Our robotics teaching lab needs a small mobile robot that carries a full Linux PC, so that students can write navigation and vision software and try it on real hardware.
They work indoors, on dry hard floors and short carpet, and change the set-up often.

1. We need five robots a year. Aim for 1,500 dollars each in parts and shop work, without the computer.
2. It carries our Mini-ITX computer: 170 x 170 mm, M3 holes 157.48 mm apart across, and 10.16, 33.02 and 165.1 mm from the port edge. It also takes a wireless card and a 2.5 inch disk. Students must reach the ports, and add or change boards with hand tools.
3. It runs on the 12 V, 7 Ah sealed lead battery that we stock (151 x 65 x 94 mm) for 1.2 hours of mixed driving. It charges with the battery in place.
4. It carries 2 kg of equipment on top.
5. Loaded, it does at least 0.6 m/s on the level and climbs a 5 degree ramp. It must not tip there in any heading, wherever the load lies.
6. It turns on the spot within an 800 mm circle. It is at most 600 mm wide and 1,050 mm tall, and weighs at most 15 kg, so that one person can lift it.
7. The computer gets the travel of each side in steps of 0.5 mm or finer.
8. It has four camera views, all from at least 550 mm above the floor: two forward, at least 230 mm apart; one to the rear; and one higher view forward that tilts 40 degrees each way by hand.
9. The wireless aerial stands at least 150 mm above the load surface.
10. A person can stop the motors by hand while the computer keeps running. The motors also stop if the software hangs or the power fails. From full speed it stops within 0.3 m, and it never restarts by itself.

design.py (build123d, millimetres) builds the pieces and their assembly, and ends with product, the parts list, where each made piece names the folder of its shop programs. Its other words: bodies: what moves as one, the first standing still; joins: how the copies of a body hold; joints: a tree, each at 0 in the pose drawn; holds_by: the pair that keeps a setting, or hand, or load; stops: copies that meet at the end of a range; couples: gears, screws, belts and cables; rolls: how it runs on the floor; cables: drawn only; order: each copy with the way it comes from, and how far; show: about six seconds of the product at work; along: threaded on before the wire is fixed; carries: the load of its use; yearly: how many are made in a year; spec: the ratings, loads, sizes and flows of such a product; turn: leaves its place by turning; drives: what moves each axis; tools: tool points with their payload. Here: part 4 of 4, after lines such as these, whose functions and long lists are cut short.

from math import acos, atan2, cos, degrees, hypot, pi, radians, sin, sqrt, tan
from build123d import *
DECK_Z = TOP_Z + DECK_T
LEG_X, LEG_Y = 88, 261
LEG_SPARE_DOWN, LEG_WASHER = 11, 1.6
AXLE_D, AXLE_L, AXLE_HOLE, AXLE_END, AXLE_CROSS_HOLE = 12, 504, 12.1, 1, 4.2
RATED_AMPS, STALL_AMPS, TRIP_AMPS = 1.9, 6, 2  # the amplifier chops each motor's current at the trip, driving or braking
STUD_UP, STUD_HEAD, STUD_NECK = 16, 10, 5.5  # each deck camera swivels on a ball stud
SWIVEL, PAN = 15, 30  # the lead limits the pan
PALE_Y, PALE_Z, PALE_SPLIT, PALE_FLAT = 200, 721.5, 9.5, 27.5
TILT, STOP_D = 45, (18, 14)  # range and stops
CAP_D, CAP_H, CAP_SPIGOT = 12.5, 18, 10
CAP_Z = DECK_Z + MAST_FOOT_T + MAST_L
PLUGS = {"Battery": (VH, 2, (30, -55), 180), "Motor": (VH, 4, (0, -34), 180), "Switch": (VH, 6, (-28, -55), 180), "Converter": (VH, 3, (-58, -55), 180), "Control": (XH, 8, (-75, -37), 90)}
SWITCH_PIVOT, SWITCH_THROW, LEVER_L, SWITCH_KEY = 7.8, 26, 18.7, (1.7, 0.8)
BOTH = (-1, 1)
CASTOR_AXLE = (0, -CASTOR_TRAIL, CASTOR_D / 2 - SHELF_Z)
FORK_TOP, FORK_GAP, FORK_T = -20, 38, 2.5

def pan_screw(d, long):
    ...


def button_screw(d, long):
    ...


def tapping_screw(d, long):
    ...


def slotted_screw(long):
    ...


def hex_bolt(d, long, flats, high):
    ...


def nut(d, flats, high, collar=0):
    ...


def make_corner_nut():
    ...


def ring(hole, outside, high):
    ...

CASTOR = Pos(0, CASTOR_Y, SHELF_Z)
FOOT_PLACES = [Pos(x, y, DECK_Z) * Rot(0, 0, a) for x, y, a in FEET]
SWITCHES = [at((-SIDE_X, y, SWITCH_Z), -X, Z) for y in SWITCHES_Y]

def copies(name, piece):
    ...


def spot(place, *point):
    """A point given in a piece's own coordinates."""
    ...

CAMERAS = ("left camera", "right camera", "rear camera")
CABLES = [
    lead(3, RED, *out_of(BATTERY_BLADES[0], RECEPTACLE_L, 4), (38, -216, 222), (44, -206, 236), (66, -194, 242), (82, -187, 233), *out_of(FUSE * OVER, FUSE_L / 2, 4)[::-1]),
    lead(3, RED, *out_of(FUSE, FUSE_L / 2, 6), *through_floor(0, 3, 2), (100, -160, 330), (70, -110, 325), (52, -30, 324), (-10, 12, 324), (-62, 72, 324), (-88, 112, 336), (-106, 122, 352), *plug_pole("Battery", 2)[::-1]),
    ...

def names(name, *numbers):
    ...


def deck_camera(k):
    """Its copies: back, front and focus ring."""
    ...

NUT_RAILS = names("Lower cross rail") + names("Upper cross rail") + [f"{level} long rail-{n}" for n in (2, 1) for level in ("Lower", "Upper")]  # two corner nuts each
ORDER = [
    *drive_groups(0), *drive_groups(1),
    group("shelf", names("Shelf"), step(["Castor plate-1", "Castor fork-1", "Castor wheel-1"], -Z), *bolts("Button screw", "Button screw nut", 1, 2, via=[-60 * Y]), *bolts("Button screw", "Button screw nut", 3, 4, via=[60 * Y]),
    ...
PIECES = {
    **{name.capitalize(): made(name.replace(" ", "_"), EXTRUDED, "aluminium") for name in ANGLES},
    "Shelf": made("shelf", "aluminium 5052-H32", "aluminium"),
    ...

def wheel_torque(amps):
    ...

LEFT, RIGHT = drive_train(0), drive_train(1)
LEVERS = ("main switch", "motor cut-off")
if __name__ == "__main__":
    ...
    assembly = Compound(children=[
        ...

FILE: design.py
        *copies("Frame screw", slotted_screw(14)),  # Frame screw
        *copies("Frame nut", nut(5, 8, 4.7, 1.5)),  # Frame nut
        *copies("Panel screw", slotted_screw(20)),  # Panel screw
        *copies("Corner nut", make_corner_nut()),  # Corner nut
        *copies("Button screw", button_screw(5, 14)),  # Button screw
        *copies("Button screw nut", nut(5, 8, 4.7, 1.5)),  # Button screw nut
        *copies("Leg bolt", hex_bolt(6, 16, 10, 4)),  # Leg bolt
        *copies("Leg washer", ring(6.4, 12, LEG_WASHER)),  # Leg washer
        *copies("Leg nut", nut(6, 10, 5.2, 1.8)),  # Leg nut
        *copies("Axle screw", pan_screw(4, 20)),  # Axle screw
        *copies("Deck screw", pan_screw(4, 8)),  # Deck screw
        *copies("Floor screw", pan_screw(4, 12)),  # Floor screw
        *copies("Small lock nut", nut(4, 7, 3.2, 1.8)),  # Small lock nut
        *copies("Lip screw", button_screw(4, 12)),  # Lip screw
        *copies("Lip nut", nut(4, 7, 3.2, 1.8)),  # Lip nut
        *copies("Skid screw", button_screw(5, 14)),  # Skid screw
        *copies("Mount screw", pan_screw(4, 16)),  # Mount screw
        *copies("Motor screw", pan_screw(3, 6)),  # Motor screw
        *copies("Case screw", tapping_screw(2.9, 16)),  # Case screw
        *copies("Cover screw", tapping_screw(2.9, 19)),  # Cover screw
        *copies("Encoder screw", tapping_screw(2.2, 6.5)),  # Encoder screw
        *copies("Sleeve screw", tapping_screw(2.9, 13)),  # Sleeve screw
        *copies("Camera screw", tapping_screw(2.2, 16)),  # Camera screw
        *copies("Stud screw", tapping_screw(2.2, 9.5)),  # Stud screw
        *copies("Pivot screw", tapping_screw(2.9, 13)),  # Pivot screw
        *copies("Foot screw", pan_screw(3, 8)),  # Foot screw
        *copies("Toe screw", pan_screw(3, 6)),  # Toe screw
        *copies("Standoff screw", pan_screw(3, 8)),  # Standoff screw
        *copies("Motherboard screw", pan_screw(3, 6)),  # Motherboard screw
        *copies("Unit screw", pan_screw(3, 6)),  # Unit screw
        *copies("Socket screw", pan_screw(3, 10)),  # Socket screw
        *copies("Bracket screw", pan_screw(3, 12)),  # Bracket screw
        *copies("Bracket nut", nut(3, 5.5, 2.4, 1.6)),  # Bracket nut
        *copies("Sink screw", pan_screw(3, 6)),  # Sink screw
        *copies("Tab screw", pan_screw(3, 6)),  # Tab screw
        *copies("Board screw", pan_screw(3, 6)),  # Board screw
        *copies("Mouse screw", tapping_screw(2.2, 6.5)),  # Mouse screw
    ])

product = {
    "name": "Linux PC mobile robot",
    "yearly": 5,
    "pieces": PIECES,
    "bodies": {
        "frame": [], **LEFT["bodies"], **RIGHT["bodies"], "castor fork": ["Castor fork-1"], "castor wheel": ["Castor wheel-1"],
        "camera": ["Pale camera front-1", "Pale camera back-1", "Camera crown-1", "Camera module-4", "Grey focus ring-2", *names("Camera screw", 7, 8), *names("Pivot screw"), *names("Wave washer")],
        **{name: [*deck_camera(k), f"Camera module-{k}", f"Neck ring-{k}", *names("Camera screw", 2 * k - 1, 2 * k)] for k, name in enumerate(CAMERAS, 1)},
        **{name: [lever] for name, lever in zip(LEVERS, names("Switch lever"))},
    },
    "joins": [
        *LEFT["joins"], *RIGHT["joins"], ["Motor ring-1", "Motor-1", "glue"],
        *[[n, "Battery-1", "tie"] for n in names("Battery tie")], *[[n, "Battery lip-1", "tie"] for n in names("Battery tie")], *[[n, "Post-4", "tie"] for n in names("Post tie")],
        *[[n, "Post-2", "glue"] for n in names("Tie mount")], *[[strap, mount, "tie"] for strap, mount in zip(names("Lead tie"), names("Tie mount"))],
        *[[n, rail, "press"] for n, rail in zip(names("Corner nut"), [rail for rail in NUT_RAILS for _ in BOTH])],
        ["Axle spacer-1", "Left sill-1", "press"], ["Axle spacer-2", "Right sill-1", "press"],
        # The loom ties, the fuse holder and the disk plug hang on their wires.
        # The knurled inserts are melted in
        *[[n, "Deck-1", "press"] for n in names("Deck insert") + names("Rail insert")], *[[n, "Side panel-1", "press"] for n in names("Panel insert")],
        # Receptacles, plugs and cards are held by spring contacts and latches, and pulled out by hand
        *[[n, "Battery-1", "press"] for n in names("Battery receptacle") + names("Minus receptacle")],
        *[[n, f"Switch body-{k // 2 + 1}", "press"] for k, n in enumerate(names("Switch receptacle"))],
        *[[f"{name} plug-1", f"{name} header-1", "press"] for name in PLUGS], ["IO plug-1", "IO parts-1", "press"],
        *[[n, "Port block-1", "press"] for n in ("Mouse plug-1", "Audio plug-1", "Black USB plug-1", "Black USB plug-2", "White USB plug-1")],
        *[[n, "USB hub-1", "press"] for n in names("Black USB plug", 3, 4)],
        *[[n, "Motherboard sockets-1", "press"] for n in ("ATX plug-1", "Memory module-1", "Wireless card-1")],
        *[[n, "Amplifier board-1", "solder"] for n in names("High transistor") + names("Low transistor") + [f"{name} header-1" for name in PLUGS]],
        ["IO parts-1", "IO board-1", "solder"], ["Converter parts-1", "Power converter-1", "solder"],
        ["Wireless shield-1", "Wireless card-1", "solder"],
        # Each ring is glued to its lens, which turns in the module's focus thread; lens and module are one piece
        *[[ring, module, "glue"] for ring, module in zip(names("Black focus ring") + names("Grey focus ring"), names("Camera module"))],
        ["Camera crown-1", "Pale camera back-1", "glue"], ["Mast-1", "Mast foot-1", "glue"], ["Mast cap-1", "Mast-1", "glue"], ["Aerial-1", "Mast cap-1", "glue"],
    ],
    "joints": [
        *LEFT["joints"], *RIGHT["joints"],
        {"name": "castor swivel", "type": "hinge", "on": "frame", "moves": "castor fork", "at": spot(CASTOR, 0, 0, FORK_TOP), "axis": [0, 0, 1]},
        {"name": "castor wheel", "type": "hinge", "on": "castor fork", "moves": "castor wheel", "at": spot(CASTOR, *CASTOR_AXLE), "axis": [1, 0, 0]},
        # The pivot screws are run in until the wave washers press with about 100 N, 3 MPa on the pads; they turn with the ball, and the thread that they form in the nylon locks them.
        {"name": "camera tilt", "type": "hinge", "on": "frame", "moves": "camera", "at": [0, PALE_Y, PALE_Z], "axis": [1, 0, 0], "range": [-TILT, TILT], "holds_by": ["Pale camera back-1", "Stand leg-1"]},
        *[{"name": name, "type": "ball", "on": "frame", "moves": name, "at": spot(foot, 0, 0, STUD_UP), "axis": [0, 0, 1],
           "range": {"tilt": [-SWIVEL, SWIVEL], "lean": [-SWIVEL, SWIVEL], "turn": [-PAN, PAN]}, "holds_by": [f"Neck ring-{k}", f"Camera stud-{k}"]}
          for k, (name, foot) in enumerate(zip(CAMERAS, FOOT_PLACES), 1)],
        *[{"name": name, "type": "hinge", "on": "frame", "moves": name, "at": spot(place, 0, 0, SWITCH_PIVOT), "axis": list(place.y_axis.direction), "range": [0, SWITCH_THROW],
           "holds_by": [f"Switch lever-{n}", f"Switch body-{n}"]} for n, (name, place) in enumerate(zip(LEVERS, SWITCHES), 1)],
    ],
    "stops": [{"joint": "camera tilt", "at": s * TILT, "between": ["Pale camera back-1", "Stand leg-1"]} for s in BOTH],
    "couples": LEFT["couples"] + RIGHT["couples"],
    "drives": LEFT["drives"] + RIGHT["drives"],
    "rolls": {"along": [0, 1, 0], "wheels": [["left wheel", "Tyre-1"], ["right wheel", "Tyre-2"], ["castor wheel", "Castor wheel-1"]]},
    "tools": [{"on": "Deck-1", "at": [0, 0, DECK_Z], "payload_kg": 2}],
    "carries": [{"on": ["Deck-1"], "newtons": 20}],
    "cables": CABLES,
    "order": ORDER,
    "show": [
        {"move": {"camera tilt": -30, "left camera.turn": 20, "right camera.turn": -20, "rear camera.tilt": 10}, "seconds": 0.8},
        {"move": {"roll": 450}, "seconds": 2},
        {"move": {"camera tilt": 25, "castor swivel": 180}, "seconds": 1},
        {"move": {"roll": 0}, "seconds": 2},
        {"move": {"camera tilt": 0, "castor swivel": 360, "left camera.turn": 0, "right camera.turn": 0, "rear camera.tilt": 0}, "seconds": 0.8},
    ],
    # With the payload in the middle of the deck and the castor at its worst it stands to 11 degrees, and tips forward at 2.4 m/s2.
    # With the rotors' inertia, the current trip allows 1.5 m/s2 driving and 2.2 braking. The gears are sized for the motors' full stall torque.
    "spec": {"grams": 12100, "size": [AXLE_L, 2 * LEG_Y, CAP_Z + CAP_H], "volts": 12, "watts": 60, "run_hours": 1.2,
             "loads": [*[{"joint": d["joint"], "newton_metres": wheel_torque(STALL_AMPS)} for d in LEFT["drives"] + RIGHT["drives"]], {"on": "Bracket socket-1", "newtons": 35, "way": [0, -1, 0]}]},
}
